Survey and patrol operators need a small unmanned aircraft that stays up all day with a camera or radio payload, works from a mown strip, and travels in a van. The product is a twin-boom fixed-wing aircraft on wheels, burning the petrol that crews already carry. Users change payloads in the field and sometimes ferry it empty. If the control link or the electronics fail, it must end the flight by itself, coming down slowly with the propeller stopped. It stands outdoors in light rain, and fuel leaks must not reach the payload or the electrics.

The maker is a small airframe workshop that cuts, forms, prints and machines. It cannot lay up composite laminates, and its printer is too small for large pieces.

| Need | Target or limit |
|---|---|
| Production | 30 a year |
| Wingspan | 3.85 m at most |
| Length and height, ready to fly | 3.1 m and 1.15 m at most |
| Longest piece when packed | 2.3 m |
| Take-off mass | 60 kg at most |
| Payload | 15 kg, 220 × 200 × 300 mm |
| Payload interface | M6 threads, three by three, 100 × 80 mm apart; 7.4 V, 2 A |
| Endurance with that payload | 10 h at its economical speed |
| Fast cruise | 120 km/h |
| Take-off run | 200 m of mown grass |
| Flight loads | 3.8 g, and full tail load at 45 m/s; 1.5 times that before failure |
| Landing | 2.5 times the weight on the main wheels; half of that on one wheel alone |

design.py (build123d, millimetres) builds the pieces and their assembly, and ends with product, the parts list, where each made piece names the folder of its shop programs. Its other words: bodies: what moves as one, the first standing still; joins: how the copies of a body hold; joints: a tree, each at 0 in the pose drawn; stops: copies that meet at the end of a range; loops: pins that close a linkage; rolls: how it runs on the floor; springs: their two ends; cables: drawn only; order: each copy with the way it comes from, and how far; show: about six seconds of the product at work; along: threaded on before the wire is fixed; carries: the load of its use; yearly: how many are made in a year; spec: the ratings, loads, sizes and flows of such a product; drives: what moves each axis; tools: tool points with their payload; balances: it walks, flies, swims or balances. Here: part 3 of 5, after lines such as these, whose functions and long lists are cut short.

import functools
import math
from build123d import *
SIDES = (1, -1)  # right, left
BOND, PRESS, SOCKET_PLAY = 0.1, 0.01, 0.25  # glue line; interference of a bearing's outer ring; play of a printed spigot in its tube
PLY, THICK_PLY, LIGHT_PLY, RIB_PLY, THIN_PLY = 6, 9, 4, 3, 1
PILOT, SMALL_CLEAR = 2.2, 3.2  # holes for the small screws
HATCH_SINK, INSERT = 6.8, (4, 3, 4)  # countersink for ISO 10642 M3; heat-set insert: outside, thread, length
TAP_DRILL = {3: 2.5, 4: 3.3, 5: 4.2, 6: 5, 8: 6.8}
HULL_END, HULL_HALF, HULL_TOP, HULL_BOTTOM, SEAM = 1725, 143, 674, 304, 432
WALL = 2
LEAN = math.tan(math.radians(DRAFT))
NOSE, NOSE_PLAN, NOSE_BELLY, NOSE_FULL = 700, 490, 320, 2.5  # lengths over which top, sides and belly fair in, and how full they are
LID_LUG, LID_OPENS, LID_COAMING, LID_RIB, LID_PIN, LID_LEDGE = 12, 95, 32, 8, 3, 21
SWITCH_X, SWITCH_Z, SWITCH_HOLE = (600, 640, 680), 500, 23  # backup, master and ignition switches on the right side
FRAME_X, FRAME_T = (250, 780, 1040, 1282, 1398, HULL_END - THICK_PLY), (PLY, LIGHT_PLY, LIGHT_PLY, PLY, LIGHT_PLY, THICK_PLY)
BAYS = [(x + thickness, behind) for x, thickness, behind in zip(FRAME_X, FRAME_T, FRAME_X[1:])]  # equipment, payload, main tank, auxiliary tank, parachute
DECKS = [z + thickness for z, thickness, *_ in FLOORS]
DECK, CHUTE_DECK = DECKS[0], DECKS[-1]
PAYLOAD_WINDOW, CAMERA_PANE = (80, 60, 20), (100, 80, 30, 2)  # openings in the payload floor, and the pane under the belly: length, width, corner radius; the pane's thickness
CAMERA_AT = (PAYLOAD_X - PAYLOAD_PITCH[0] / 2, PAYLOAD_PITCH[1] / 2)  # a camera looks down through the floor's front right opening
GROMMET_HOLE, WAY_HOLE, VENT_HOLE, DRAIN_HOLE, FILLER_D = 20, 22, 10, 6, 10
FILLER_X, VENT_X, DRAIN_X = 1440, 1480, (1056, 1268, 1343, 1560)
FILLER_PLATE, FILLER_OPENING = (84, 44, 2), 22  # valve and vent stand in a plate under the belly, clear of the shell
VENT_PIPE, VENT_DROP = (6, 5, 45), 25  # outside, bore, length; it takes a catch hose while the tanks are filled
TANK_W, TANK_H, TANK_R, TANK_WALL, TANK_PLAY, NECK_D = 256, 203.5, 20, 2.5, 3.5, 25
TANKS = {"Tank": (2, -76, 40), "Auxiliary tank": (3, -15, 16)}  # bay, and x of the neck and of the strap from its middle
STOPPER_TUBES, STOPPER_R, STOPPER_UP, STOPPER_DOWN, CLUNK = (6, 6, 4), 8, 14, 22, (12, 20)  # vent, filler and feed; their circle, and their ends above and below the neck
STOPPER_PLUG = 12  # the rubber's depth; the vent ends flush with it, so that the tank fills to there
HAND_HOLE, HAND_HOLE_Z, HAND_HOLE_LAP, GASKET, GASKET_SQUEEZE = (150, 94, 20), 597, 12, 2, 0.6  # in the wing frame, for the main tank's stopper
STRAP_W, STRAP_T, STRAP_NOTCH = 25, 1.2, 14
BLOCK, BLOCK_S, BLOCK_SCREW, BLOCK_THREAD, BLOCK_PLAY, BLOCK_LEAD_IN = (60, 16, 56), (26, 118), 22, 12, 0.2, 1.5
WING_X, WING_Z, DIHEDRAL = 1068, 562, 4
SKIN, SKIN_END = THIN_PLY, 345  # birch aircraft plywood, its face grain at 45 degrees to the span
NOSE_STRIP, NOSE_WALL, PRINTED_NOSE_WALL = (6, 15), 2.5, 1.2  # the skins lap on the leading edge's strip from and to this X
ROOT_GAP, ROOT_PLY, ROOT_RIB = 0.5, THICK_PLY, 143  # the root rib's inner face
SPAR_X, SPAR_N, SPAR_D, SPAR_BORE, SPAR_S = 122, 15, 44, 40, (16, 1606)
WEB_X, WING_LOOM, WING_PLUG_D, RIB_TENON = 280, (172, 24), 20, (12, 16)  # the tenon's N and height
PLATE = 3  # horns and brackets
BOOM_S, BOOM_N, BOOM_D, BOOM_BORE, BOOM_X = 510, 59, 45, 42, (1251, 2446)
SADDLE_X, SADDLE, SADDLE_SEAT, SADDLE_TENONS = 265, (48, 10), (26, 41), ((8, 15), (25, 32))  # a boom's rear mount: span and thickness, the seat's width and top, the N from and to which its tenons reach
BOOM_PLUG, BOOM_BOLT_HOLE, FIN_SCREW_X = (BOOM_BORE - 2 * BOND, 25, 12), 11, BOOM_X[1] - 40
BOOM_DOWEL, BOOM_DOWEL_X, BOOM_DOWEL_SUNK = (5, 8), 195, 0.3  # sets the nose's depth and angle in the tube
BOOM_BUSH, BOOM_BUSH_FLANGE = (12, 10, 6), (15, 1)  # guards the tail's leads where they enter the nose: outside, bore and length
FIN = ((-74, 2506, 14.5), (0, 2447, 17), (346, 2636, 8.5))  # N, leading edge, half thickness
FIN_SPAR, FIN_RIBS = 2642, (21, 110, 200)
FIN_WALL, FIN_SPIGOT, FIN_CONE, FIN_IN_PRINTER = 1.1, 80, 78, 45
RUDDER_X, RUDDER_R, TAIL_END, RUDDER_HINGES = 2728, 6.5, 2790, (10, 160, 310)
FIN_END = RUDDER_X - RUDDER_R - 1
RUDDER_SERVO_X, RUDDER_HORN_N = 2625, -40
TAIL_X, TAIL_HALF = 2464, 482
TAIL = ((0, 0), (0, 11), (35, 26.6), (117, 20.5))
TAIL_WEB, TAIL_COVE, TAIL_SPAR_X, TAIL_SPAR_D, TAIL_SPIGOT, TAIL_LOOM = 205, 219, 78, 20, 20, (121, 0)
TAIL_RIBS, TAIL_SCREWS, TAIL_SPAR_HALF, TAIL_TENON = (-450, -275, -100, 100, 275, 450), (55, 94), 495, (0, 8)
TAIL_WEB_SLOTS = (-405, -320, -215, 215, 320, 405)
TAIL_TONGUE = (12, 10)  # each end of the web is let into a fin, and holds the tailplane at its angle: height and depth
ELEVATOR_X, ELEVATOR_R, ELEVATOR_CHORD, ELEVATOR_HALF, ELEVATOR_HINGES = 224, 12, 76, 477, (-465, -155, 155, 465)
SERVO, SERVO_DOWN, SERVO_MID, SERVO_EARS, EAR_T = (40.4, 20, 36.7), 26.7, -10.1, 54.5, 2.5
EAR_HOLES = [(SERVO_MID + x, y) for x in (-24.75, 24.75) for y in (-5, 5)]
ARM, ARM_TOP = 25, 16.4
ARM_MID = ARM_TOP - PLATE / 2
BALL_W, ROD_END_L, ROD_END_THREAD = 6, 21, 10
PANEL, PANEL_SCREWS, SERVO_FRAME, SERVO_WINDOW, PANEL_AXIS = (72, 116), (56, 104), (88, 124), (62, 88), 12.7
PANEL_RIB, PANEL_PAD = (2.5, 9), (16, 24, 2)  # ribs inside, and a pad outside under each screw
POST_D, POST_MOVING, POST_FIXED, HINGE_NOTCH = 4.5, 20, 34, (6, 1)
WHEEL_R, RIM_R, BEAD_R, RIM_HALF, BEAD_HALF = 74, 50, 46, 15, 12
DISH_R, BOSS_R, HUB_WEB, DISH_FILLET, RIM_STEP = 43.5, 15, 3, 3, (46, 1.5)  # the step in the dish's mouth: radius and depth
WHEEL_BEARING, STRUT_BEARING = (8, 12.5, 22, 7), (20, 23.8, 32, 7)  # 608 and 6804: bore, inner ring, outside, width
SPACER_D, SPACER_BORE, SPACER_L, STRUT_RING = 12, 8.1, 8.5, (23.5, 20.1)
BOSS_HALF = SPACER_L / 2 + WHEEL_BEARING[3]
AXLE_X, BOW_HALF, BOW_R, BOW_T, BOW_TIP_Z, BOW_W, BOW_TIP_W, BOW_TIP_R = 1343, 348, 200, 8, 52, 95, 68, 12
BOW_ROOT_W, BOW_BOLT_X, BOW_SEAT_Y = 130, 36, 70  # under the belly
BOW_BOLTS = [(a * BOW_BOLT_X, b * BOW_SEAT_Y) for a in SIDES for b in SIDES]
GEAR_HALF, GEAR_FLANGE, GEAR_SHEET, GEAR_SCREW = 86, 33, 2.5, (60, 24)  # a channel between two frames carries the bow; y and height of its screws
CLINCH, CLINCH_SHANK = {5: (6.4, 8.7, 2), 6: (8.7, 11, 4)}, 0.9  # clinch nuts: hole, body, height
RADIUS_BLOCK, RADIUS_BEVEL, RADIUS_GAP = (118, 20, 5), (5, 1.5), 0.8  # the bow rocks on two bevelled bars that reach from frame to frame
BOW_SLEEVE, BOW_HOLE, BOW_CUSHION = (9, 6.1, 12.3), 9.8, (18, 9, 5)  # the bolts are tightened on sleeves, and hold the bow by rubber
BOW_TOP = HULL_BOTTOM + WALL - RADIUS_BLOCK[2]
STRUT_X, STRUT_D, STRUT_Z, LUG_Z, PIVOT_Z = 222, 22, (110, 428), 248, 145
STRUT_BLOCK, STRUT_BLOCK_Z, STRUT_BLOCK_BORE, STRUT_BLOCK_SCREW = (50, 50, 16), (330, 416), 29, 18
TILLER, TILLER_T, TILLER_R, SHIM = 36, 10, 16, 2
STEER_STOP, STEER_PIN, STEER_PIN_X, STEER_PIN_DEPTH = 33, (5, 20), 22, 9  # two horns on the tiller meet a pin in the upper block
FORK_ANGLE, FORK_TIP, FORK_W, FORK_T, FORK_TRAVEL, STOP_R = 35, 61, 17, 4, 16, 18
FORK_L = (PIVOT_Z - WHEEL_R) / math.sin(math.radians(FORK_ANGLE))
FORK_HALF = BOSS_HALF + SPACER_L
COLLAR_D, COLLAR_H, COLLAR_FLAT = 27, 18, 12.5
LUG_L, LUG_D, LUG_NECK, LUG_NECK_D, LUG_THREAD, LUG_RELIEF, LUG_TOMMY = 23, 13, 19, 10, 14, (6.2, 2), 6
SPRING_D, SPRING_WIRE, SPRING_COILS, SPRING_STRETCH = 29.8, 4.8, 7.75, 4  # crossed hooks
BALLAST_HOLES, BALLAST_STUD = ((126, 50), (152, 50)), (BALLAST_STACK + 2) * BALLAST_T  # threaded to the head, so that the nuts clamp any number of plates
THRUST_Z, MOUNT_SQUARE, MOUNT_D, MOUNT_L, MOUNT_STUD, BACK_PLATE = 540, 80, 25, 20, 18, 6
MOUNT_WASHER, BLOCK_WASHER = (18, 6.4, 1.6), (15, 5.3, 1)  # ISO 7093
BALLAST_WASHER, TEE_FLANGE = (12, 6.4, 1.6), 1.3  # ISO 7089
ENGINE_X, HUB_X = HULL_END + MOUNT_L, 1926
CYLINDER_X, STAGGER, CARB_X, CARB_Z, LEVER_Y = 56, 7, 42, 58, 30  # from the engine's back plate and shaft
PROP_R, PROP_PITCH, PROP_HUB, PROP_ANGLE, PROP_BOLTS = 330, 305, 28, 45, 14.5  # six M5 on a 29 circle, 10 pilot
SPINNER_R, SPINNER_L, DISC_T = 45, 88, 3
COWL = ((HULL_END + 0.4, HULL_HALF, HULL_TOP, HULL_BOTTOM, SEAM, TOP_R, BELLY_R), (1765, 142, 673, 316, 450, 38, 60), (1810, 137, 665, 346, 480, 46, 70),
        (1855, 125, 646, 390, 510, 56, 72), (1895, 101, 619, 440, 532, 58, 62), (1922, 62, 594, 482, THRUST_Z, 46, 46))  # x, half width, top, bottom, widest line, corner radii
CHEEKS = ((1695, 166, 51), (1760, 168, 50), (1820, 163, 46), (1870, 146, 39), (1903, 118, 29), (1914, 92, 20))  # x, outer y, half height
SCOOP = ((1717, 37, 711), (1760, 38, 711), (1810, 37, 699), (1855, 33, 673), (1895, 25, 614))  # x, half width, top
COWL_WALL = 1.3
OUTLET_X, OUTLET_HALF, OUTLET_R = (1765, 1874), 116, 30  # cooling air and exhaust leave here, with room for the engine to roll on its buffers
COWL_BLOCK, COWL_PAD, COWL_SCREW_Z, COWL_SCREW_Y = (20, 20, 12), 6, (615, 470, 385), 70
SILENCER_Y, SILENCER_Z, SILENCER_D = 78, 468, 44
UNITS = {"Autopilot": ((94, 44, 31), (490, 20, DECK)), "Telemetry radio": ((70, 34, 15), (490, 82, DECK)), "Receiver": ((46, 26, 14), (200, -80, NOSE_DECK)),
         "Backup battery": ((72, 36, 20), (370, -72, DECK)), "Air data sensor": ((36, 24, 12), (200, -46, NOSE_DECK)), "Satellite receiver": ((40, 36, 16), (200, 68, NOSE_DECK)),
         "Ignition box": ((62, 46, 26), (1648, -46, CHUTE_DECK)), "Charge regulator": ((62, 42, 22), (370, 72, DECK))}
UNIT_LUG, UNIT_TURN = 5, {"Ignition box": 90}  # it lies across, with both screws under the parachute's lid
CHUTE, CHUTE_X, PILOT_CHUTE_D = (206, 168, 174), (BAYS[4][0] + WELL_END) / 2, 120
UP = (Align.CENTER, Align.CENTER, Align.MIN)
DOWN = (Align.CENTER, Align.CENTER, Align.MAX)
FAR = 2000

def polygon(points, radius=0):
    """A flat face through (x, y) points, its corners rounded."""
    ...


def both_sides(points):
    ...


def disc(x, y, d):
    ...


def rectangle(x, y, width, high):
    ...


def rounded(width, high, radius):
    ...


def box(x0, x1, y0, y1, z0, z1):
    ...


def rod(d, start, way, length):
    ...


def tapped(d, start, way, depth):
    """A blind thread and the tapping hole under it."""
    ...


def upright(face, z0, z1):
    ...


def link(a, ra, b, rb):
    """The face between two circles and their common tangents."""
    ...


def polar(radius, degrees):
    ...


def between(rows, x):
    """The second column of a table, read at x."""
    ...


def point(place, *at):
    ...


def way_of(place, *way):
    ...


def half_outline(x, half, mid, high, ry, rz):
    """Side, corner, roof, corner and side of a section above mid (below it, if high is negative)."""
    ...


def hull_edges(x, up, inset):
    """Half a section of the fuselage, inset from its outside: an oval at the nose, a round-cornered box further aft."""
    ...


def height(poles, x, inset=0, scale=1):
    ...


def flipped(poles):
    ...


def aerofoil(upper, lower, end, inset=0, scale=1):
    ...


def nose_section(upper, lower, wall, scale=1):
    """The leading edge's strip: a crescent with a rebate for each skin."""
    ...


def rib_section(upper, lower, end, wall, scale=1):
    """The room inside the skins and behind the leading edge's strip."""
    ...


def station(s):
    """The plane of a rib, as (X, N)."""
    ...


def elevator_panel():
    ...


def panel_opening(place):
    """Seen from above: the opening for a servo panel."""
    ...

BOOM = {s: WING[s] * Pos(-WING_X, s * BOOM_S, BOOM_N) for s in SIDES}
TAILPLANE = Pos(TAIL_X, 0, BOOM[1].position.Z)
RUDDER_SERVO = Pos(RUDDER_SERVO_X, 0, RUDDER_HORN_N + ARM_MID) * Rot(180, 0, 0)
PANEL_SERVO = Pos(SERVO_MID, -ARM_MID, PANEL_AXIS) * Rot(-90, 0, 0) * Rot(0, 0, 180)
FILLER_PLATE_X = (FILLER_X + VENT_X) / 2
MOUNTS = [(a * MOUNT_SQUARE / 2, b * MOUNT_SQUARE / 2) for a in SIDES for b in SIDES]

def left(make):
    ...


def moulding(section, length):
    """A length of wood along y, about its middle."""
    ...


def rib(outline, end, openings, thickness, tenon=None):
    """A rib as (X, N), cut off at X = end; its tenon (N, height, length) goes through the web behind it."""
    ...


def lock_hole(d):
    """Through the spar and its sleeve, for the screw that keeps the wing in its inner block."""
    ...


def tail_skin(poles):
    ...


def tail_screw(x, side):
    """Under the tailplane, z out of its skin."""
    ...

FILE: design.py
def make_tail_upper_skin():
    return tail_skin(TAIL)


def make_tail_lower_skin():
    with BuildPart() as part:
        add(tail_skin(flipped(TAIL)))
        add(elevator_panel() * upright(panel_opening(Location()), -5, 5), mode=Mode.SUBTRACT)
        with Locations(*[tail_screw(x, s) for s in SIDES for x in TAIL_SCREWS]):
            Cylinder(SMALL_CLEAR / 2, 6, mode=Mode.SUBTRACT)
    return part.part


def tail_section(inset):
    return aerofoil(TAIL, flipped(TAIL), TAIL_COVE, inset)


def make_tail_nose():
    return moulding(nose_section(TAIL, flipped(TAIL), NOSE_WALL), 2 * TAIL_HALF)


def make_tail_rib():
    openings = [disc(TAIL_SPAR_X, 0, TAIL_SPAR_D + 2 * BOND), link((28, 0), 7, (50, 0), 11), link((TAIL_LOOM[0] - 10, 0), 13, (178, 0), 7)]
    return rib(rib_section(TAIL, flipped(TAIL), TAIL_COVE, NOSE_WALL), TAIL_WEB, openings, RIB_PLY, (*TAIL_TENON, PLY))


def make_tail_web():
    with BuildPart() as part:
        with BuildSketch():
            Rectangle(2 * TAIL_HALF - 1, 2 * height(TAIL, TAIL_WEB + PLY, SKIN + BOND))
            RectangleRounded(2 * (TAIL_HALF + TAIL_TONGUE[1]), TAIL_TONGUE[0], 1.5)
            with Locations(*[(y, 0) for y in ELEVATOR_HINGES]):
                Circle((POST_D + BOND) / 2, mode=Mode.SUBTRACT)
            with Locations(*[(y, TAIL_TENON[0]) for y in TAIL_RIBS]):
                Rectangle(0.75 * PLY, TAIL_TENON[1] + 2 * BOND, mode=Mode.SUBTRACT)
            with Locations(*[(y, 0) for y in TAIL_WEB_SLOTS]):
                SlotOverall(70, 12, mode=Mode.SUBTRACT)
        extrude(amount=PLY / 2, both=True)
    return part.part


def fin_section(n, inset=0):
    nose, half = (between([(row[0], row[k]) for row in FIN], n) for k in (1, 2))
    length = FIN_END - nose
    poles = ((0, 0), (0, 0.55 * half), (0.12 * length, 1.28 * half), (0.55 * length, 1.22 * half), (length, RUDDER_R))
    return Pos(nose, 0, n) * aerofoil(poles, flipped(poles), length - 2 * inset, inset)


def fin_body(heights, inset=0):
    return Solid.make_loft([fin_section(n, inset) for n in heights], ruled=True)

@functools.cache
def fin():
    """The right fin, hollow, with the boom's cone, the tailplane's root and a pocket for the rudder servo."""
    root = BOOM[1].inverse() * TAILPLANE
    low, high, servo_x = FIN[0][0], FIN[2][0], RUDDER_SERVO_X + SERVO_MID
    stub = root * Solid.extrude(station(TAIL_HALF + 0.2) * Face(tail_section(0)), (0, BOOM[1].position.Y - TAIL_HALF, 0))
    spigot = root * (Solid.extrude(station(TAIL_HALF + 1) * Face(tail_section(SKIN + BOND)), (0, -TAIL_SPIGOT - 0.8, 0)) & box(42, 112, -FAR, FAR, -50, 50))
    mortise = rectangle(TAIL_WEB + PLY / 2, 0, PLY + 1, TAIL_TONGUE[0] + SOCKET_PLAY)  # for the tail web's tongue
    ears = RUDDER_HORN_N + ARM_MID
    nose, r, socket = BOOM_X[1], BOOM_D / 2, TAIL_X + TAIL_SPAR_X
    ribs = [box(FIN_SPAR - 1, FIN_SPAR + 1, -50, 50, 0, FAR), box(socket - 1, socket + 1, -50, 50, low, FIN_RIBS[1]), *(box(nose, TAIL_END, -50, 50, n - 0.7, n + 0.7) for n in FIN_RIBS)]
    blocks = [box(0, nose + 30, -50, 50, -22, 22), box(socket - 13, socket + 13, -50, 50, -13, 13), box(servo_x - 31, servo_x + 31, -50, 50, ears - 1, 11),
              *(box(RUDDER_X - POST_FIXED - 4, TAIL_END, -50, 50, n - 5, n + 5) for n in RUDDER_HINGES)]
    with BuildPart() as part:
        add(fin_body([low, 0, high]))
        with BuildSketch():
            with BuildLine():
                Polyline((nose + FIN_CONE, 9), (nose + FIN_CONE, 0), (nose - FIN_SPIGOT, 0), (nose - FIN_SPIGOT, BOOM_BORE / 2 - 1), (nose - FIN_SPIGOT + 1, (BOOM_BORE - SOCKET_PLAY) / 2), (nose, (BOOM_BORE - SOCKET_PLAY) / 2), (nose, r))
                RadiusArc((nose, r), (nose + FIN_CONE, 9), 330)
            make_face()
        revolve(axis=Axis.X)
        add([stub, spigot])
        add(fin_body([low + 2, 0, high - 2], FIN_WALL).cut(*ribs, *blocks).solids(), mode=Mode.SUBTRACT)
        add([rod(5, (x, 0, low), (0, 0, 1), FIN_RIBS[k] - low + 2) for x, k in ((socket - 20, 1), (socket + 32, 2), (FIN_SPAR + 25, 2))], mode=Mode.SUBTRACT)  # powder runs out through these
        add(Rot(0, 90, 0) * turned([(0, nose - FIN_SPIGOT), (BOOM_BORE / 2 - 2.5, nose - FIN_SPIGOT), (BOOM_BORE / 2 - 2.5, nose), (5, nose + 40), (5, servo_x - 10), (0, servo_x - 10)]), mode=Mode.SUBTRACT)
        add(rod(8, (FIN_SCREW_X, 0, 1 - BOOM_BORE / 2), (0, 0, 1), 8))
        add(rod(PILOT, (FIN_SCREW_X, 0, 0), (0, 0, -1), BOOM_D), mode=Mode.SUBTRACT)  # a screw through the boom clocks the fin while its glue sets
        add([root * Solid.extrude(station(TAIL_HALF) * face, (0, 14, 0)) for face in (link((14, 0), 7, (28, 0), 11), link((142, 0), 14, (188, 0), 9))], mode=Mode.SUBTRACT)
        add(root * Solid.extrude(station(TAIL_HALF) * mortise, (0, TAIL_TONGUE[1] + 0.5, 0)), mode=Mode.SUBTRACT)
        add([box(servo_x - 28, servo_x + 28, -50, SERVO[1] / 2 + 0.3, RUDDER_HORN_N - 6, ears), box(servo_x - 20.6, servo_x + 20.6, -50, SERVO[1] / 2 + 0.3, ears, 9)], mode=Mode.SUBTRACT)
        with Locations(RUDDER_SERVO):
            with Locations(*EAR_HOLES):
                Cylinder(PILOT / 2, 22, mode=Mode.SUBTRACT)
                Cylinder(6 / 2, 60, align=UP, mode=Mode.SUBTRACT)  # for the driver
        add(root * rod(TAIL_SPAR_D + 0.4, (TAIL_SPAR_X, TAIL_SPAR_HALF + 1, 0), (0, -1, 0), 50), mode=Mode.SUBTRACT)
        add(root * rod(9, (TAIL_LOOM[0], BOOM[1].position.Y + 2, 0), (0, -1, 0), 50), mode=Mode.SUBTRACT)  # the elevator servo's lead
        add([root * tail_screw(x, 1) * rod(PILOT, (0, 0, 0), (0, 0, -1), 12) for x in TAIL_SCREWS], mode=Mode.SUBTRACT)
        add([rod(POST_D + BOND, (RUDDER_X, 0, n), (-1, 0, 0), POST_FIXED + 1) for n in RUDDER_HINGES], mode=Mode.SUBTRACT)
    return part.part


def make_right_fin():
    with BuildPart() as part:
        with Locations(Rot(FIN_IN_PRINTER, 0, 0)):  # it fits the printer only from corner to corner
            add(fin())
    return part.part


def make_left_fin():
    return left(make_right_fin)


# ---------- landing gear ----------

def make_gear_bow():
    """Widest under the belly, where it bends most."""
    flat, top = BOW_HALF - BOW_R, BOW_TOP
    with BuildPart() as part:
        with BuildSketch(Plane.YZ):
            with Locations((0, top - BOW_R * 2)):
                RectangleRounded(2 * BOW_HALF, 4 * BOW_R, BOW_R)
                RectangleRounded(2 * (BOW_HALF - BOW_T), 4 * BOW_R - 2 * BOW_T, BOW_R - BOW_T, mode=Mode.SUBTRACT)
        extrude(amount=BOW_W / 2, both=True)
        with BuildSketch(Plane.XZ):
            add(polygon([(s * BOW_W / 2, top + 1) for s in SIDES] + [(-BOW_W / 2, top - BOW_T), (-BOW_TIP_W / 2, BOW_TIP_Z), (BOW_TIP_W / 2, BOW_TIP_Z), (BOW_W / 2, top - BOW_T)]))
            fillet(vertices().group_by(Axis.Y)[0], BOW_TIP_R)
            with Locations((0, WHEEL_R)):
                Circle(8 / 2, mode=Mode.SUBTRACT)
        extrude(amount=flat + BOW_R + 1, both=True, mode=Mode.INTERSECT)
        add(upright(polygon(both_sides([(-BOW_ROOT_W / 2, GEAR_HALF), (-BOW_W / 2, flat), (BOW_W / 2, flat), (BOW_ROOT_W / 2, GEAR_HALF)])), top - BOW_T, top))
        with Locations((0, 0, top), *[(x, y, top) for x, y in BOW_BOLTS]):  # a drain passes the middle one
            Hole(BOW_HOLE / 2, BOW_T)
    return part.part


def radius_section():
    """As (y, z), about the land that the bow bears on."""
    (_, width, high), (run, rise) = RADIUS_BLOCK, RADIUS_BEVEL
    half = [(width / 2 - run, 0), (width / 2, rise), (width / 2, high)]
    return [*half, *((-y, z) for y, z in reversed(half))]


def make_radius_block():
    """It leads the landing load straight into the channel's flanges and the two frames."""
    with BuildPart() as part:
        with BuildSketch(Plane.YZ):
            add(polygon(radius_section()))
        extrude(amount=RADIUS_BLOCK[0] / 2, both=True)
        with GridLocations(2 * BOW_BOLT_X, 1, 2, 1):
            Hole(6.2 / 2)
    return part.part


def make_bow_sleeve():
    return ring(*BOW_SLEEVE)


def make_bow_cushion():
    """Drawn at its free thickness."""
    return ring(*BOW_CUSHION)


GEAR_WIDE = BAYS[3][1] - BAYS[3][0] - 2 * BOND


def make_gear_plate():
    """A channel on the belly: its web holds the nuts of the bow's bolts, and its flanges are bonded and screwed to the frames before and behind it."""
    with BuildPart() as part:
        with BuildSketch(Plane.XZ):
            with Locations((0, GEAR_FLANGE)):
                RectangleRounded(GEAR_WIDE, 2 * GEAR_FLANGE, 2 * GEAR_SHEET)
                RectangleRounded(GEAR_WIDE - 2 * GEAR_SHEET, 2 * (GEAR_FLANGE - GEAR_SHEET), GEAR_SHEET, mode=Mode.SUBTRACT)
            Rectangle(FAR, 2 * GEAR_FLANGE, mode=Mode.INTERSECT)
        extrude(amount=GEAR_HALF, both=True)
        with Locations(*BOW_BOLTS):
            Hole(CLINCH[6][0] / 2)
        Hole(DRAIN_HOLE / 2)
        add([rod(CLINCH[5][0], (-GEAR_WIDE, s * GEAR_SCREW[0], GEAR_SCREW[1]), (1, 0, 0), 2 * GEAR_WIDE) for s in SIDES], mode=Mode.SUBTRACT)
    return part.part


def turned(profile):
    """A solid about z from (radius, z) points."""
    return Solid.revolve(Plane.XZ * polygon(profile), 360, Axis.Z)


def make_wheel_hub():
    seat, shoulder = (WHEEL_BEARING[2] - PRESS) / 2, SPACER_L / 2
    with BuildPart() as part:
        add(turned(both_sides([(WHEEL_BEARING[2] / 2 - 1.5, shoulder), (seat, shoulder), (seat, BOSS_HALF - 0.4), (seat + 0.4, BOSS_HALF), (DISH_R - 5, BOSS_HALF), (DISH_R - 5, RIM_HALF), (RIM_R, RIM_HALF), (RIM_R, BEAD_HALF), (BEAD_R, BEAD_HALF)])))
        with BuildSketch(Plane.XZ):
            with Locations(*[((DISH_R + BOSS_R) / 2, s * (HUB_WEB / 2 + 15)) for s in SIDES]):
                RectangleRounded(DISH_R - BOSS_R, 30, DISH_FILLET)
        revolve(axis=Axis.Z, mode=Mode.SUBTRACT)
        with Locations(*[(0, 0, s * RIM_HALF) for s in SIDES]):
            Cylinder(RIM_STEP[0], 2 * RIM_STEP[1], mode=Mode.SUBTRACT)
    return part.part


def ring(outer, bore, length):
    with BuildPart() as part:
        Cylinder(outer / 2, length, align=UP)
        Cylinder(bore / 2, length, align=UP, mode=Mode.SUBTRACT)
    return part.part


def make_spacer():
    return ring(SPACER_D, SPACER_BORE, SPACER_L)


def make_strut_shim():
    return ring(*STRUT_RING, SHIM)


SLEEVE_L = STRUT_BLOCK_Z[1] - STRUT_BLOCK_Z[0] - 2 * STRUT_BEARING[3]


def make_strut_sleeve():
    """Between the inner rings of the strut's bearings."""
    return ring(*STRUT_RING, SLEEVE_L)


PIN_D, PIVOT_D, PIN_THREAD = 7.98, 8.05, 10
STOP_D, STOP_L, STOP_SEAT = 6, 50, 5.98  # the dowel, and the hole that it is pressed into
STOP_AT = polar(STOP_R, -90 - FORK_TRAVEL / 2)  # the stop pin as drawn, from the pivot in (x, z); its hole in the strut lies straight below
STOP_HOLE = 11


def make_fork_pin():
    """Axle, pivot and spring anchor of the nose fork."""
    with BuildPart() as part:
        Cylinder(PIN_D / 2, 2 * FORK_HALF)
        chamfer(part.edges().filter_by(GeomType.CIRCLE), 0.3)
        Cylinder(TAP_DRILL[5] / 2, 2 * FORK_HALF, mode=Mode.SUBTRACT)
        add([rod(5, (0, 0, s * FORK_HALF), (0, 0, -s), PIN_THREAD) for s in SIDES], mode=Mode.SUBTRACT)
    return part.part


FORK_STOP = tuple(Vector(STOP_AT).rotate(Axis.Z, FORK_ANGLE))[:2]


def make_fork_bar():
    """About the pivot, x toward the axle."""
    with BuildPart() as part:
        with BuildSketch():
            with Locations(((FORK_L - FORK_TIP) / 2, 0)):
                SlotCenterToCenter(FORK_L + FORK_TIP, FORK_W)
            add(link((0, 0), FORK_W / 2 - 0.5, FORK_STOP, 6.5))
            with Locations((-FORK_TIP, 0), (0, 0), (FORK_L, 0)):
                Circle(5.2 / 2, mode=Mode.SUBTRACT)
            with Locations(FORK_STOP):
                Circle(STOP_SEAT / 2, mode=Mode.SUBTRACT)
        extrude(amount=FORK_T / 2, both=True)
    return part.part


def make_strut():
    (bottom, top), r, seat = STRUT_Z, STRUT_D / 2, STRUT_BEARING[0] / 2
    with BuildPart() as part:
        add(turned([(0, bottom), (r - 1, bottom), (r, bottom + 1), (r, STRUT_BLOCK_Z[0]), (seat, STRUT_BLOCK_Z[0]), (seat, top - 0.5), (seat - 0.5, top), (0, top)]))
        add([rod(PIVOT_D, (0, -r, PIVOT_Z), (0, 1, 0), 2 * r), rod(STOP_HOLE, (0, -r, PIVOT_Z - STOP_R), (0, 1, 0), 2 * r)], mode=Mode.SUBTRACT)
        add([rod(8, (-r, 0, LUG_Z), (1, 0, 0), 2 * r), rod(4, (-r, 0, top - TILLER_T / 2), (1, 0, 0), 2 * r)], mode=Mode.SUBTRACT)
    return part.part


def make_lug_collar():
    with BuildPart() as part:
        add(ring(COLLAR_D, STRUT_D + 0.1, COLLAR_H))
        split(bisect_by=Plane.YZ.offset(-COLLAR_FLAT))  # the lug's seat
        add(rod(8.1, (0, 0, COLLAR_H / 2), (-1, 0, 0), COLLAR_D), mode=Mode.SUBTRACT)
    return part.part


def make_spring_lug():
    """A shoulder screw through the spring's hook and the collar into the strut."""
    r, neck, relief, run_out = LUG_D / 2, LUG_NECK_D / 2, LUG_RELIEF[0] / 2, -LUG_RELIEF[1]
    with BuildPart() as part:
        add(turned([(0, -LUG_THREAD), (3.2, -LUG_THREAD), (4, 0.8 - LUG_THREAD), (4, run_out), (relief, run_out), (relief, 0), (neck, 0), (neck, LUG_NECK), (r, LUG_NECK), (r, LUG_L - 1.5), (r - 1.5, LUG_L), (0, LUG_L)]))
        add(rod(3, (0, -r, LUG_TOMMY), (0, 1, 0), 2 * r), mode=Mode.SUBTRACT)  # for a tommy bar
    return part.part


ON_LUG = Vector(STRUT_X - COLLAR_FLAT - LUG_NECK + 4.5, 0, LUG_Z)
ON_FORK = Vector(STRUT_X - polar(FORK_TIP, FORK_ANGLE)[0], 0, PIVOT_Z + polar(FORK_TIP, FORK_ANGLE)[1])
SPRING_WAY = (ON_LUG - ON_FORK).normalized()
SPRING_FOOT = ON_FORK - SPRING_WAY * ((PIN_D + SPRING_WIRE) / 2 + 0.02)
SPRING_TOP = ON_LUG + SPRING_WAY * ((LUG_NECK_D + SPRING_WIRE) / 2 + 0.02) / SPRING_WAY.Z
SPRING_L = math.ceil((SPRING_TOP - SPRING_FOOT).length * 10) / 10


def make_gear_spring():
    """The coils as a tube, and a hook at each end."""
    r = (SPRING_D - SPRING_WIRE) / 2
    with BuildPart() as part:
        add(Pos(0, 0, 2 * r - SPRING_WIRE / 2) * ring(SPRING_D, SPRING_D - 2 * SPRING_WIRE, SPRING_L - 4 * r + SPRING_WIRE))
        with Locations(Pos(0, 0, r) * Rot(90, 0, 0), Pos(0, 0, SPRING_L - r) * Rot(0, 90, 0)):
            Torus(r, SPRING_WIRE / 2)
        Box(2 * SPRING_D, 2 * SPRING_D, SPRING_L, align=UP, mode=Mode.INTERSECT)
    return part.part


def make_strut_block():
    """The bearing's seat opens downward; the upper block is the same piece turned over."""
    length, width, high = STRUT_BLOCK
    back = FRAME_X[0] - STRUT_X
    with BuildPart() as part:
        add(box(back - length, back, -width / 2, width / 2, 0, high))
        Cylinder((STRUT_BEARING[2] - PRESS) / 2, STRUT_BEARING[3], align=UP, mode=Mode.SUBTRACT)
        chamfer(part.edges().filter_by(GeomType.CIRCLE).sort_by(Axis.Z)[0], 0.4)
        Cylinder(STRUT_BLOCK_BORE / 2, high, align=UP, mode=Mode.SUBTRACT)
        add([cut for s in SIDES for cut in tapped(5, (back, s * STRUT_BLOCK_SCREW, high / 2), (-1, 0, 0), BLOCK_THREAD)], mode=Mode.SUBTRACT)
        add(rod(STEER_PIN[0] - 2 * PRESS, (STEER_PIN_X, 0, 0), (0, 0, 1), high), mode=Mode.SUBTRACT)
    return part.part


def make_tiller():
    with BuildPart() as part:
        with BuildSketch():
            add(link((0, 0), TILLER_R, (0, TILLER), 6))
            for s in SIDES:
                add(Rot(0, 0, s * STEER_STOP) * polygon([(x, s * (STEER_PIN[0] / 2 + y)) for x, y in ((0, 0), (STEER_PIN_X + 3, 0), (STEER_PIN_X + 3, 5), (0, 13))[::s]]))
            with Locations((1 - TILLER_R, 0)):
                Rectangle(10, 20, align=(Align.MAX, Align.CENTER), mode=Mode.SUBTRACT)
            Circle((STRUT_BEARING[0] + 0.05) / 2, mode=Mode.SUBTRACT)
            with Locations((0, TILLER)):
                Circle(3 / 2, mode=Mode.SUBTRACT)
        extrude(amount=TILLER_T)
        add(rod(4.2, (0, 0, TILLER_T / 2), (-1, 0, 0), TILLER_R), mode=Mode.SUBTRACT)
    return part.part


# ---------- cowl ----------

COWL_SEATS = {way: [Pos(HULL_END + COWL_BLOCK[0] / 2, way * (HULL_HALF - LEAN * abs(z - SEAM) - COWL_PAD), z) * Rot(-90 * way, 0, 0) for z in COWL_SCREW_Z] for way in SIDES}
COWL_SEATS[0] = [Pos(HULL_END + COWL_BLOCK[0] / 2, s * COWL_SCREW_Y, HULL_TOP - COWL_PAD) for s in SIDES]  # on the roof
COWL_PADS = sum(COWL_SEATS.values(), [])


def make_cowl_block():
    with BuildPart() as part:
        Box(*COWL_BLOCK, align=DOWN)
        Hole(PILOT / 2)
    return part.part


def oval(x, y0, y1, z0, z1, fullness):
    """A smooth section across x: an ellipse at fullness 2, squarer above."""
    turns = [2 * math.pi * k / 24 for k in range(24)]
    unit = [(math.sin(t), -math.cos(t), (abs(math.sin(t)) ** fullness + abs(math.cos(t)) ** fullness) ** (-1 / fullness)) for t in turns]
    points = [Vector(x, (y0 + y1) / 2 + (y1 - y0) / 2 * a * r, (z0 + z1) / 2 + (z1 - z0) / 2 * b * r) for a, b, r in unit]
    return Wire([Edge.make_spline(points, periodic=True, parameters=list(range(25)))])


@functools.cache
def cowl_bodies(t):
    """Body, cheeks and scoop, inset by t; the rooms run past the open ends."""
    past, last = (1 if t else 0), len(COWL) - 1
    rows = [(x - past * (k == 0) - t / 2 * (k == last), t * (1 + (k / last) ** 2), *rest) for k, (x, *rest) in enumerate(COWL)]
    rings = [Wire(half_outline(x, half - w, mid, top - mid - w, r1 - w, r1 - w) + half_outline(x, half - w, mid, bottom - mid + w, r2 - w, r2 - w)) for x, w, half, top, bottom, mid, r1, r2 in rows]
    body = Solid.make_loft(rings)
    if t:
        body = body.fuse(Solid.extrude(Face(rings[-1]), (t, 0, 0)))
    rows = [(x - past * (k == 0) - 2 * t * (k == len(CHEEKS) - 1), y - t * (1 + k / 3), half - t * (1 + k / 10)) for k, (x, y, half) in enumerate(CHEEKS)]
    cheek = Solid.make_loft([oval(x, y - 75 + 2 * t, y, THRUST_Z - half, THRUST_Z + half, 4) for x, y, half in rows])
    rows = [(x - past * (k == 0) - t * (k == len(SCOOP) - 1), half - t, top - t * (1 + k / 5)) for k, (x, half, top) in enumerate(SCOOP)]
    scoop = Solid.make_loft([oval(x, -half, half, top - 84 + 2 * t, top, 2.2) for x, half, top in rows])
    return body, cheek, cheek.mirror(Plane.XZ), scoop


@functools.cache
def cowl():
    ahead = Solid.extrude(Face(Wire(hull_edges(NOSE, 1, -0.4) + hull_edges(NOSE, -1, -0.4))), (COWL[0][0] - NOSE, 0, 0))
    body, *blisters = cowl_bodies(0)
    with BuildPart() as part:
        add([body, *(blister.cut(ahead) for blister in blisters)])
        for room in cowl_bodies(COWL_WALL):
            add(room, mode=Mode.SUBTRACT)
        add([seat * box(0.4 - COWL_BLOCK[0] / 2, COWL_BLOCK[0] / 2, -9, 9, 0, COWL_PAD) & cowl_bodies(COWL_WALL / 2)[0] for seat in COWL_PADS])
        with Locations(*COWL_PADS):
            Cylinder(SMALL_CLEAR / 2, 2 * COWL_PAD, mode=Mode.SUBTRACT)
            with Locations((0, 0, COWL_PAD - 2.5)):
                Cylinder(6.2 / 2, COWL_PAD, align=UP, mode=Mode.SUBTRACT)
    return part.part


def make_upper_cowl():
    with BuildPart() as part:
        add(cowl())
        split(bisect_by=Plane.XY.offset(THRUST_Z + 0.2))  # two pieces, to fit the printer; this one lifts off with the propeller on
    return part.part


def make_lower_cowl():
    with BuildPart() as part:
        add(cowl())
        split(bisect_by=Plane.XY.offset(THRUST_Z - 0.2), keep=Keep.BOTTOM)
        add(upright(Pos(sum(OUTLET_X) / 2, 0) * rounded(OUTLET_X[1] - OUTLET_X[0], 2 * OUTLET_HALF, OUTLET_R), 0, SILENCER_Z), mode=Mode.SUBTRACT)
    return part.part


# ---------- bought parts ----------

HEADS = {"ISO4762": {3: (5.5, 3, 2.5), 4: (7, 4, 3), 5: (8.5, 5, 4), 6: (10, 6, 5), 8: (13, 8, 6)}, "ISO7380": {5: (9.5, 2.75, 3)},
         "TAPPING": {2.9: (5.5, 2.4, 1.8)}, "ISO10642": {3: (6.72, 1.86, 2)}}  # diameter, height, socket
CROWNS = {"ISO4762": [(1, 0.9), (0.9, 1)], "ISO7380": [(1, 0.15), (0.9, 0.4), (0.55, 1)], "TAPPING": [(1, 0.58), (0.65, 1)]}  # the others are countersunk
NUTS = {3: (5.5, 2.4, 2.4), 4: (7, 3.2, 5), 6: (10, 5.2, 7), 10: (16, 5, 5)}  # across flats, hexagon's height, whole height


def screw(standard, d, length):
    head, high, key = HEADS[standard][d]
    r, top = d / 2, high * (standard in CROWNS)
    tip_r, tip_l = (0.1, 0.8) if standard == "TAPPING" else (0.38, 0.12)
    crown = [(head / 2 * a, high * b) for a, b in CROWNS.get(standard, [])]
    with BuildPart() as part:
        add(turned([(0, -length), (tip_r * d, -length), (r, tip_l * d - length), (r, top - high), (head / 2, 0), *crown, (0, top)]))
        with BuildSketch(Plane.XY.offset(top)):
            RegularPolygon(key / 2, 6, major_radius=False)
        extrude(amount=-0.55 * high, mode=Mode.SUBTRACT)
    return part.part


def nut(d):
    flats, hexagon, high = NUTS[d]
    with BuildPart() as part:
        with BuildSketch():
            RegularPolygon(flats / 2, 6, major_radius=False)
        extrude(amount=hexagon)
        Cylinder(0.45 * flats, high, align=UP)
        Hole(d / 2)
    return part.part


def make_ballast_bolt():
    """ISO 4017 M6."""
    with BuildPart() as part:
        with BuildSketch():
            RegularPolygon(NUTS[6][0] / 2, 6, major_radius=False)
        extrude(amount=4)
        add(pin(6, BALLAST_STUD + 1, -BALLAST_STUD))
    return part.part


def pin(d, length, start=0):
    return turned([(0, start), (0.4 * d, start), (d / 2, start + 0.1 * d), (d / 2, start + length - 0.1 * d), (0.4 * d, start + length), (0, start + length)])


def inner_ring(bearing):
    return ring(bearing[1], bearing[0], bearing[3])


def outer_ring(bearing):
    return ring(bearing[2], bearing[1] + 0.6, bearing[3])


def make_servo_case():
    # Its ear holes of 4.4 are drawn with their grommets and eyelets in, and its lead starts where it has room
    with BuildPart() as part:
        with BuildSketch(Plane.XY.offset(-SERVO_DOWN)):
            with Locations((SERVO_MID, 0)):
                RectangleRounded(*SERVO[:2], 1)
        extrude(amount=SERVO[2])
        with BuildSketch():
            with Locations((SERVO_MID, 0)):
                RectangleRounded(SERVO_EARS, SERVO[1], 1.6)
            with Locations(*EAR_HOLES):
                Circle(3.4 / 2, mode=Mode.SUBTRACT)
        extrude(amount=EAR_T)
        with Locations((0, 0, SERVO[2] - SERVO_DOWN)):
            Cylinder(6.5, 1.6, align=UP)
            Cylinder(3, 8, mode=Mode.SUBTRACT)
    return part.part


def make_servo_output():
    """The spline with its aluminium arm, tapped M3."""
    with BuildPart() as part:
        with BuildSketch(Plane.XY.offset(ARM_TOP - PLATE)):
            add(link((0, 0), 5.5, (ARM, 0), 3.5))
            with Locations((ARM, 0)):
                Circle(3 / 2, mode=Mode.SUBTRACT)
        extrude(amount=PLATE)
        add(turned([(0, 6.1), (2.95, 6.1), (2.95, 11.7), (5, 11.7), (5, ARM_TOP - 1), (2.7, ARM_TOP - 1), (2.7, ARM_TOP + 1.2), (0, ARM_TOP + 1.2)]))
    return part.part


def make_rod_end():
    with BuildPart() as part:
        Cylinder(6, 4.5)
        add(rod(5.6, (4.8, 0, 0), (1, 0, 0), ROD_END_L - 4.8))
        with BuildSketch(Plane.YZ.offset(ROD_END_L)):
            RegularPolygon(3.5, 6, major_radius=False)
        extrude(amount=-3)
        add(rod(3, (ROD_END_L, 0, 0), (-1, 0, 0), ROD_END_THREAD), mode=Mode.SUBTRACT)
        Sphere(4, mode=Mode.SUBTRACT)
    return part.part


def make_rod_ball():
    with BuildPart() as part:
        Sphere(3.97)
        Box(10, 10, BALL_W, mode=Mode.INTERSECT)
        Hole(3.02 / 2)
    return part.part


def make_hinge_fork():
    with BuildPart() as part:
        add([rod(POST_D, (-3, 0, 0), (-1, 0, 0), POST_FIXED - 3), rod(1.5, (0, -2.4, 0), (0, 1, 0), 4.8)])
        add([rod(5, (0, s * 0.9, 0), (0, s, 0), 1.5) for s in SIDES] + [box(-4, 0, s * 0.9, s * 2.1, -1.2, 1.2) for s in SIDES])
    return part.part


def make_hinge_eye():
    with BuildPart() as part:
        add([rod(POST_D, (3.4, 0, 0), (1, 0, 0), POST_MOVING - 3.4), rod(5, (0, -0.8, 0), (0, 1, 0), 1.6), box(0, 4, -0.8, 0.8, -1.5, 1.5)])
        add(rod(1.56, (0, -1, 0), (0, 1, 0), 2), mode=Mode.SUBTRACT)
    return part.part


def make_tyre():
    with BuildPart() as part:
        with BuildSketch(Plane.XZ):
            with BuildLine():
                Polyline((RIM_R, -RIM_HALF), (RIM_R, -BEAD_HALF), (BEAD_R, -BEAD_HALF), (BEAD_R, BEAD_HALF), (RIM_R, BEAD_HALF), (RIM_R, RIM_HALF))
                ThreePointArc((RIM_R, RIM_HALF), (WHEEL_R, 0), (RIM_R, -RIM_HALF))
            make_face()
        revolve(axis=Axis.Z)
    return part.part


EXHAUST_DROP, EXHAUST_SCREW = 38, 12


def make_crankcase():
    """An opposed twin, about its back plate: case, finned cylinders, plug caps, exhaust faces and carburettor."""
    with BuildPart() as part:
        with BuildSketch(Plane.YZ):
            for at in MOUNTS:
                add(link((0, 0), 26, at, 9))
            with Locations(*MOUNTS):
                Circle(6.6 / 2, mode=Mode.SUBTRACT)
        extrude(amount=BACK_PLATE)
        add(Rot(0, 90, 0) * turned([(0, 5), (36, 5), (36, 100), (22, 125), (22, 146), (28, 146), (28, 150), (25, 150), (25, 168), (0, 168)]))
        for s in SIDES:
            x = CYLINDER_X - s * STAGGER
            add([rod(50, (x, 0, 0), (0, s, 0), 122), rod(20, (x, 0, 0), (0, s, 0), 150), box(x - 30, x + 30, s * 30, s * 42, -30, 30)])
            add([Solid.extrude(station(s * (56 + 7.5 * k)) * (Pos(x, 0) * polygon(both_sides([(-33, 33), (33, 33)]), 14)), (0, 2 * s, 0)) for k in range(9)])
            add(box(x - 18, x + 18, s * (SILENCER_Y - 10), s * (SILENCER_Y + 10), -EXHAUST_DROP, 0))
            add([rod(5, (x + way * EXHAUST_SCREW, s * SILENCER_Y, -EXHAUST_DROP), (0, 0, 1), 12) for way in SIDES], mode=Mode.SUBTRACT)
        add([box(CARB_X - 19, CARB_X + 19, -20, 20, 30, CARB_Z + 16), rod(30, (CARB_X, 0, CARB_Z), (0, 0, 1), 34), box(128, 142, -8, 8, 15, 31)])  # and the Hall sensor
        add([rod(24, (CARB_X, 0, CARB_Z + 14), (0, 0, 1), 30), rod(5.1, (CARB_X, -15, CARB_Z), (0, 1, 0), 40), rod(20.1, (20, 0, 0), (1, 0, 0), 150), rod(40.2, (110, 0, 0), (-1, 0, 0), 80)], mode=Mode.SUBTRACT)
    return part.part


def prop_holes(d, x, length):
    return [rod(d, (x, *polar(PROP_BOLTS, 60 * k + 30)), (1, 0, 0), length) for k in range(6)]


def make_crankshaft():
    """About the propeller hub's face."""
    back = ENGINE_X - HUB_X
    with BuildPart() as part:
        add(Rot(0, 90, 0) * turned([(0, back + 21), (10, back + 21), (10, back + 30.1), (20, back + 30.1), (20, back + 109.9), (10, back + 109.9), (10, back + 168.3), (24, back + 168.3), (24, 0), (5, 0), (5, 46), (0, 46)]))
        add([*prop_holes(5, -13, 13), rod(5, (46, 0, 0), (-1, 0, 0), 16)], mode=Mode.SUBTRACT)
    return part.part


def make_throttle_lever():
    with BuildPart() as part:
        with BuildSketch(station(LEVER_Y + PLATE / 2)):
            add(link((0, 0), 6, (0, ARM), 4))
            with Locations((0, ARM)):
                Circle(3 / 2, mode=Mode.SUBTRACT)
        extrude(amount=PLATE)
        add([rod(5, (0, -14.9, 0), (0, 1, 0), LEVER_Y + 15), rod(9, (0, 20.1, 0), (0, 1, 0), 9)])
    return part.part


def make_silencer():
    """About the exhaust face."""
    drop = THRUST_Z - EXHAUST_DROP - SILENCER_Z
    with BuildPart() as part:
        add([rod(SILENCER_D, (-38, 0, -drop), (1, 0, 0), 76), box(-18, 18, -10, 10, -57, 0), rod(16, (28, 0, -drop), (0, 0, -1), 115)])
        add([rod(14, (28, 0, -drop), (0, 0, -1), 120), *(rod(5.5, (s * EXHAUST_SCREW, 0, 0), (0, 0, -1), 60) for s in SIDES)], mode=Mode.SUBTRACT)
    return part.part


def make_alternator_stator():
    with BuildPart() as part:
        add(ring(68, 50.05, 16))
        with PolarLocations(33, 18):
            Box(10, 3, 40, mode=Mode.SUBTRACT)
    return part.part


def hub_disc(d, thickness):
    with BuildPart() as part:
        add(rod(d, (0, 0, 0), (1, 0, 0), thickness))
        add([*prop_holes(5.2, 0, thickness), rod(10.05, (0, 0, 0), (1, 0, 0), thickness)], mode=Mode.SUBTRACT)
    return part.part


def make_alternator_rotor():
    with BuildPart() as part:
        add([hub_disc(78, DISC_T), Rot(0, -90, 0) * ring(78, 69, 31)])
    return part.part


def make_propeller():
    """Its blades stand along z."""
    sections = []
    for r, chord, thick in ((16, 26, 18), (45, 32, 13), (100, 42, 9), (170, 46, 6.5), (240, 43, 4.5), (300, 34, 3), (PROP_R - 4, 26, 2)):
        twist = min(math.degrees(math.atan(PROP_PITCH / (2 * math.pi * r))), 45)
        sections.append(Pos(PROP_HUB / 2, 0, r) * Rot(0, 0, 90 - twist) * Wire([Edge.make_ellipse(chord / 2, thick / 2)]))
    blade = Solid.make_loft([*sections, Pos(PROP_HUB / 2, 0, PROP_R) * Rot(0, 0, 90 - twist) * Wire([Edge.make_ellipse(9, 0.6)])])
    with BuildPart() as part:
        add([rod(46, (0, 0, 0), (1, 0, 0), PROP_HUB), blade, Rot(180, 0, 0) * blade])
        add([*prop_holes(5.2, 0, PROP_HUB), rod(10.05, (0, 0, 0), (1, 0, 0), PROP_HUB)], mode=Mode.SUBTRACT)
    return part.part


def make_spinner():
    r, length = SPINNER_R, SPINNER_L
    with BuildPart() as part:
        with BuildSketch():
            with BuildLine():
                Bezier((0, r), (0.45 * length, r), (0.85 * length, 0.6 * r), (length, 5.5))
                Polyline((length, 5.5), (length, 4.5), (length - 10, 4.5), (length - 10, 2.7), (length - 14, 2.7), (length - 14, 17))
                Bezier((length - 14, 17), (0.66 * length, 0.72 * r), (0.36 * length, r - 1.5), (0, r - 1.5))
                Line((0, r - 1.5), (0, r))
            make_face()
        revolve(axis=Axis.X)
        add(box(0, PROP_HUB + 2, -16, 16, -FAR, FAR), mode=Mode.SUBTRACT)
    return part.part


def make_engine_mount():
    with BuildPart() as part:
        Cylinder(MOUNT_D / 2, MOUNT_L, align=UP)
        add(rod(6, (0, 0, -MOUNT_STUD), (0, 0, 1), MOUNT_L + 2 * MOUNT_STUD))
    return part.part


def grommet(hole, bore, panel, lip):
    """Its panel lies from z = 0 up."""
    r, flange = hole / 2, hole / 2 + lip
    return turned([(bore / 2, -lip), (flange, -lip), (flange, 0), (r, 0), (r, panel), (flange, panel), (flange, panel + lip), (bore / 2, panel + lip)])


def make_boom_bush():
    """Its flange seats at z = 0."""
    (outer, bore, length), (flange, lip) = BOOM_BUSH, BOOM_BUSH_FLANGE
    return turned([(bore / 2, lip), (flange / 2, lip), (flange / 2, 0), (outer / 2, 0), (outer / 2, -length), (bore / 2, -length)])

def unit(name):
    """A boxed unit with two lugs and a socket on top."""
    length, width, high = UNITS[name][0]
    with BuildPart() as part:
        with BuildSketch():
            RectangleRounded(length, width, 4)
        extrude(amount=high)
        chamfer(part.edges().group_by(Axis.Z)[-1], 1.5)
        with BuildSketch():
            SlotOverall(length + 4 * UNIT_LUG, 2 * UNIT_LUG)
            with GridLocations(length + 2 * UNIT_LUG, 1, 2, 1):
                Circle(SMALL_CLEAR / 2, mode=Mode.SUBTRACT)
        extrude(amount=2)
        Box(length / 2, width / 2.5, high + 3, align=UP)
    return part.part


def pack(size, radius):
    with BuildPart() as part:
        Box(*size, align=UP)
        fillet(part.edges(), radius)
    return part.part


def make_pilot_chute():
    """Its spring, packed flat between the bag and the lid's ribs, throws the lid open."""
    with BuildPart() as part:
        Cylinder(PILOT_CHUTE_D / 2, HULL_TOP - WALL - LID_RIB + 0.5 - CHUTE_DECK - CHUTE[2], align=UP)
        fillet(part.edges().filter_by(GeomType.CIRCLE), 6)
    return part.part


def strap(width, high, radius, under, notch=0):
    """A loop round a load and the floor under it, which may be narrower by its notches."""
    half = [(width / 2 - notch, -under), *([(width / 2, 0.9 * notch)] if notch else []), (width / 2, high)]
    rim = polygon([*half, *((-y, z) for y, z in reversed(half))])
    rim = rim.fillet_2d(radius, [corner for corner in rim.vertices() if corner.Y > 0])
    with BuildPart() as part:
        with BuildSketch(Plane.YZ):
            add(rim)
            offset(amount=STRAP_T)
            add(rim, mode=Mode.SUBTRACT)
        extrude(amount=STRAP_W / 2, both=True)
    return part.part


def make_tank_stopper():
    """With short vent, filler and feed tubes; soft hoses lead from these to the clunks. The rubber is drawn at its free size."""
    with BuildPart() as part:
        add(turned([(0, -STOPPER_PLUG), (NECK_D / 2 - 1, -STOPPER_PLUG), (NECK_D / 2 + 1.5, -7), (NECK_D / 2 + 1.5, 0), (17, 0), (17, 5), (0, 5)]))
        add([rod(d, (*polar(STOPPER_R, 120 * k), STOPPER_UP), (0, 0, -1), STOPPER_UP + (STOPPER_DOWN if k else STOPPER_PLUG)) for k, d in enumerate(STOPPER_TUBES)])
    return part.part


def make_clunk():
    """Felt and weight, with a round end and a barb."""
    d, length = CLUNK
    with BuildPart() as part:
        Cylinder(d / 2, length, align=UP)
        fillet(part.edges().sort_by(Axis.Z)[0], d / 2 - 1)
        with Locations((0, 0, length)):
            Cylinder(2, 6, align=UP)
    return part.part


def make_filler_valve():
    """Flange, thread and barb."""
    return turned([(0, -4), (7, -4), (8, -3), (8, 0), (FILLER_D / 2, 0), (FILLER_D / 2, 12), (3, 12), (3, 22), (0, 22)])


def clinch_nut(d):
    shank, body, high = CLINCH[d]
    return turned([(d / 2, -CLINCH_SHANK), (shank / 2, -CLINCH_SHANK), (shank / 2, 0), (body / 2, 0), (body / 2, high), (d / 2, high)])


def make_insert():
    outside, bore, length = INSERT
    return turned([(bore / 2, -length), (outside / 2, -length), (outside / 2, 0), (bore / 2, 0)])


def make_spar_tube():
    with BuildPart() as part:
        add(ring(SPAR_D, SPAR_BORE, SPAR_S[1] - SPAR_S[0]))
        add(lock_hole(5.2), mode=Mode.SUBTRACT)
    return part.part


def make_boom():
    """From its front end; its x points down, where it is drilled for the nose's dowel, the saddle's bolt and the fin's screw."""
    with BuildPart() as part:
        add(ring(BOOM_D, BOOM_BORE, BOOM_X[1] - BOOM_X[0]))
        add([rod(d, (0, 0, x - BOOM_X[0]), (1, 0, 0), BOOM_D) for x, d in ((WING_X + BOOM_DOWEL_X, BOOM_DOWEL[0] + 2 * BOND), (WING_X + SADDLE_X, 5.2), (FIN_SCREW_X, 3))], mode=Mode.SUBTRACT)
    return part.part


def make_switch():
    """Bezel, rocker and tabs; two sprung wings catch behind the shell."""
    r, catch = SWITCH_HOLE / 2 - 0.15, -WALL - 0.25
    with BuildPart() as part:
        add(turned([(0, -17), (r, -17), (r, 0), (13, 0), (13, 1.1), (11.9, 2.2), (9.6, 2.2), (7, 3.6), (0, 4)]))
        add([box(s * (r - 2.5), s * (r + 1), -3, 3, -15, catch + 0.4) for s in SIDES], mode=Mode.SUBTRACT)
        for s in SIDES:
            with BuildSketch(Plane.XZ):
                add(polygon([(s * x, z) for x, z in ((r - 1.4, -16), (r - 0.4, -16), (r + 0.7, catch - 0.6), (r + 0.7, catch), (r - 0.4, catch))]))
            extrude(amount=2.5, both=True)
        add([box(-3.15, 3.15, y - 0.4, y + 0.4, -25, -17) for y in (-5.5, 0, 5.5)])
    return part.part


def make_wing_plug():
    r = WING_PLUG_D / 2
    return turned([(0, -24), (r - 1, -24), (r - 1, 0), (r, 0), (r, ROOT_PLY), (r + 2, ROOT_PLY), (r + 2, ROOT_PLY + 2), (r - 3, ROOT_PLY + 2), (r - 3, ROOT_PLY + 12), (0, ROOT_PLY + 12)])


def make_tee_nut():
    return turned([(3, -7.7), (3.85, -7.7), (3.85, 0), (9.5, 0), (9.5, TEE_FLANGE), (3, TEE_FLANGE)])


def make_fuel_filter():
    return turned([(0, -24), (2, -24), (2, -16), (6.9, -14), (6.9, 14), (2, 16), (2, 24), (0, 24)])


# ---------- putting it together ----------

PLACES, BODIES, JOINS, JOINTS, LOOPS, DRIVES = {}, {"frame": []}, [], [], [], []
X, Y, Z = Vector(1, 0, 0), Vector(0, 1, 0), Vector(0, 0, 1)
STANDING = Rot(90, 0, 0)  # a plate drawn as (X, N)
ALONG_X, FLIP = Rot(0, 90, 0), Rot(180, 0, 0)
NAMES = {1: "right", -1: "left"}


def fit(piece, place=Location(), body="frame"):
    """Places one more copy of a piece, and gives its name."""
    PLACES.setdefault(piece, []).append(place)
    BODIES.setdefault(body, []).append(f"{piece}-{len(PLACES[piece])}")
    return BODIES[body][-1]


def join(how, copy, *others):
    JOINS.extend([copy, other, how] for other in others)


def put(copies, way=None, travel=0, **more):
    step = {"put": [copies] if isinstance(copies, str) else list(copies), **more}
    return {**step, "from": list(way.normalized()), "travel": travel} if travel else step


def group(name, steps, way=None, travel=0, **more):
    return [{"group": name, "steps": steps}, put("@" + name, way, travel, **more)]


def screws(piece, places, travel, body="frame"):
    return put([fit(piece, place, body) for place in places], way_of(places[0], 0, 0, 1), travel)


def hinge(name, on, moves, at, axis, span=None, **more):
    JOINTS.append({"name": name, "type": "hinge", "on": on, "moves": moves, "at": list(at), "axis": list(axis), **({"range": span} if span else {}), **more})


def servo(name, place, angle):
    """Case and output, and the step that drives the four screws."""
    pair = [fit("Servo case", place), fit("Servo output", place * Rot(0, 0, angle), name + " arm")]
    return pair, screws("Tapping screw", [place * Pos(x, y, EAR_T) for x, y in EAR_HOLES], 14)


def drive(joint, pair, ratio):
    """The servo gives 2 N m steadily, 5 N m at stall and 460 degrees a second; ratio is the linkage's."""
    DRIVES.append({"joint": joint, "by": pair, "rated": int(20 * ratio) / 10, "peak": int(50 * ratio) / 10, "speed": 10 * int(46 / ratio), "brake": False})


ROD_LENGTHS = {}


def pushrod(name, kind, place, angle, hole, moves, skew=False, way_out=(), horn_axis=None):
    """A threaded rod with two ball ends and their lock nuts, from a servo's arm to the hole in the middle of a horn."""
    axis, arm, body = way_of(place, 0, 0, 1), name + " arm", name + " rod"
    axes = (axis, horn_axis or axis)
    a, b = point(place * Rot(0, 0, angle), ARM, 0, ARM_TOP + BALL_W / 2), hole + axes[1] * (PLATE + BALL_W) / 2
    ends = [Plane(p, x_dir=q - p, z_dir=way).location for p, q, way in zip((a, b), (b, a), axes)]
    length = ROD_LENGTHS[kind] = 5 * round(((b - a).length - 2 * ROD_END_L + 15) / 5)
    eyes = [[fit("Rod end", end, body), fit("Rod end ball", end, owner)] for end, owner in zip(ends, (arm, moves))]
    bar = fit(kind + " rod", ends[0] * Pos(((b - a).length + length) / 2, 0, 0) * ALONG_X, body)
    nuts = [fit("Rod nut", end * Pos(ROD_END_L, 0, 0) * ALONG_X, body) for end in ends]
    hinge(name + " servo", "frame", arm, place.position, axis)
    hinge(name + " link", arm, body, a, axis, **({"type": "ball"} if skew else {}))
    LOOPS.append({"between": [body, moves], "at": list(b), "axis": list(axes[1]), **({"type": "ball"} if skew else {})})
    fixing = [put(fit("Link screw", end * Pos(0, 0, BALL_W / 2), owner), way, 12) for end, owner, way in zip(ends, (arm, moves), axes)]
    return [*group(body, [put(bar), *(put(copy, way, 14) for copy, way in zip(nuts + eyes, 2 * [a - b, b - a]))], path=[list(way) for way in ((axes[0] + axes[1]) * 3, *way_out)]), *fixing]


def servo_panel(name, place, angle):
    """A servo on its panel, put in from below and screwed to the frame inside the skin."""
    panel = fit("Servo panel", place)
    pair, fixing = servo(name, place * PANEL_SERVO, angle)
    steps = group(name + " panel", [put(panel), put(pair, way_of(place, 0, 0, 1), 45), fixing], way_of(place, 0, 0, -1), 50)
    corners = [place * Pos(a * PANEL_SCREWS[0] / 2, b * PANEL_SCREWS[1] / 2, -PANEL_PAD[2]) * FLIP for a in SIDES for b in SIDES]
    return pair, [*steps, screws("Tapping screw", corners, 14)]


def hung(name, surface, seat, horn_place, hinge_places, web, covers=()):
    """A control surface with its horn and hinge points, pushed into the web ahead of it."""
    horn, aft = fit("Horn", horn_place * STANDING, name), way_of(hinge_places[0], 1, 0, 0)
    points = [[fit("Hinge fork", place), fit("Hinge eye", place, name)] for place in hinge_places]
    surface = fit(surface, seat, name)
    join("glue", surface, horn, *covers, *(eye for _, eye in points))
    join("glue", web, *(fork for fork, _ in points))
    return group(name, [put(surface), put([horn, *covers], way_of(horn_place, 0, 0, -1), 12), *(put(pair, -aft, 45) for pair in points)], aft, 45)


def wheel(name, centre, carrier):
    """Hub, tyre and two 608 bearings with a spacer between them; carrier holds the axle."""
    at = Pos(centre) * Rot(-90, 0, 0)
    hub, tyre, spacer = fit("Wheel hub", at, name), fit("Tyre", at, name), fit("Spacer", at * Pos(0, 0, -SPACER_L / 2), carrier)
    steps = [put(hub), put(tyre, Y, 40), put(spacer, Y, 25)]
    for s, seat in ((1, at), (-1, at * FLIP)):
        rings = [fit("Wheel bearing outer", seat * Pos(0, 0, SPACER_L / 2), name), fit("Wheel bearing inner", seat * Pos(0, 0, SPACER_L / 2), carrier)]
        join("press", hub, rings[0])
        steps.append(put(rings, Y * s, 20))
    join("glue", hub, tyre)
    hinge(name, carrier, name, centre, Y)
    return steps


def gear_plate():
    """The channel with its clinch nuts."""
    at = Pos(AXLE_X, 0, HULL_BOTTOM + WALL)
    plate, nuts = fit("Gear plate", at), [fit("Bow nut", at * Pos(x, y, GEAR_SHEET)) for x, y in BOW_BOLTS]
    steps = [put(plate), put(nuts, Z, 10)]
    for s in SIDES:
        pair = [fit("Flange nut", at * Pos(s * (GEAR_WIDE / 2 - GEAR_SHEET), side * GEAR_SCREW[0], GEAR_SCREW[1]) * Rot(0, -90 * s, 0)) for side in SIDES]
        steps.append(put(pair, -X * s, 10))
        nuts = nuts + pair
    join("press", plate, *nuts)
    return plate, group("gear channel", steps, X, 20)


def block_screws(seats):
    return [screws("Block washer", seats, 8), screws("Block screw", [seat * Pos(0, 0, BLOCK_WASHER[2]) for seat in seats], 16)]


def tank_place(name):
    bay = TANKS[name][0]
    return Pos(sum(BAYS[bay]) / 2, 0, DECKS[bay])


def hand_hole_place(x):
    return Plane.YZ.offset(x).location * Pos(0, HAND_HOLE_Z)


def belly(lower):
    """The filler's plate with valve and vent, the drains and the camera's pane."""
    under = HULL_BOTTOM - FILLER_PLATE[2]
    plate, sleeve, pipe = fit("Filler plate", Pos(FILLER_PLATE_X, 0, under)), fit("Vent grommet", Pos(VENT_X, 0, under)), fit("Vent pipe", Pos(VENT_X, 0, HULL_BOTTOM - VENT_DROP))
    stubs = [fit("Drain stub", Pos(x, 0, HULL_BOTTOM) * FLIP) for x in DRAIN_X]
    pane = fit("Camera pane", Pos(*CAMERA_AT, HULL_BOTTOM - CAMERA_PANE[3]))
    join("glue", lower, plate, pane, *stubs)
    join("press", pipe, sleeve)
    steps = [put(plate), put(sleeve, Z, 15), put(pipe, -Z, 30), put(fit("Filler valve", Pos(FILLER_X, 0, under)), -Z, 30), screws("Filler nut", [Pos(FILLER_X, 0, HULL_BOTTOM)], 30)]
    return [*group("filler", steps, -Z, 30), put([pane, *stubs], -Z, 10)]
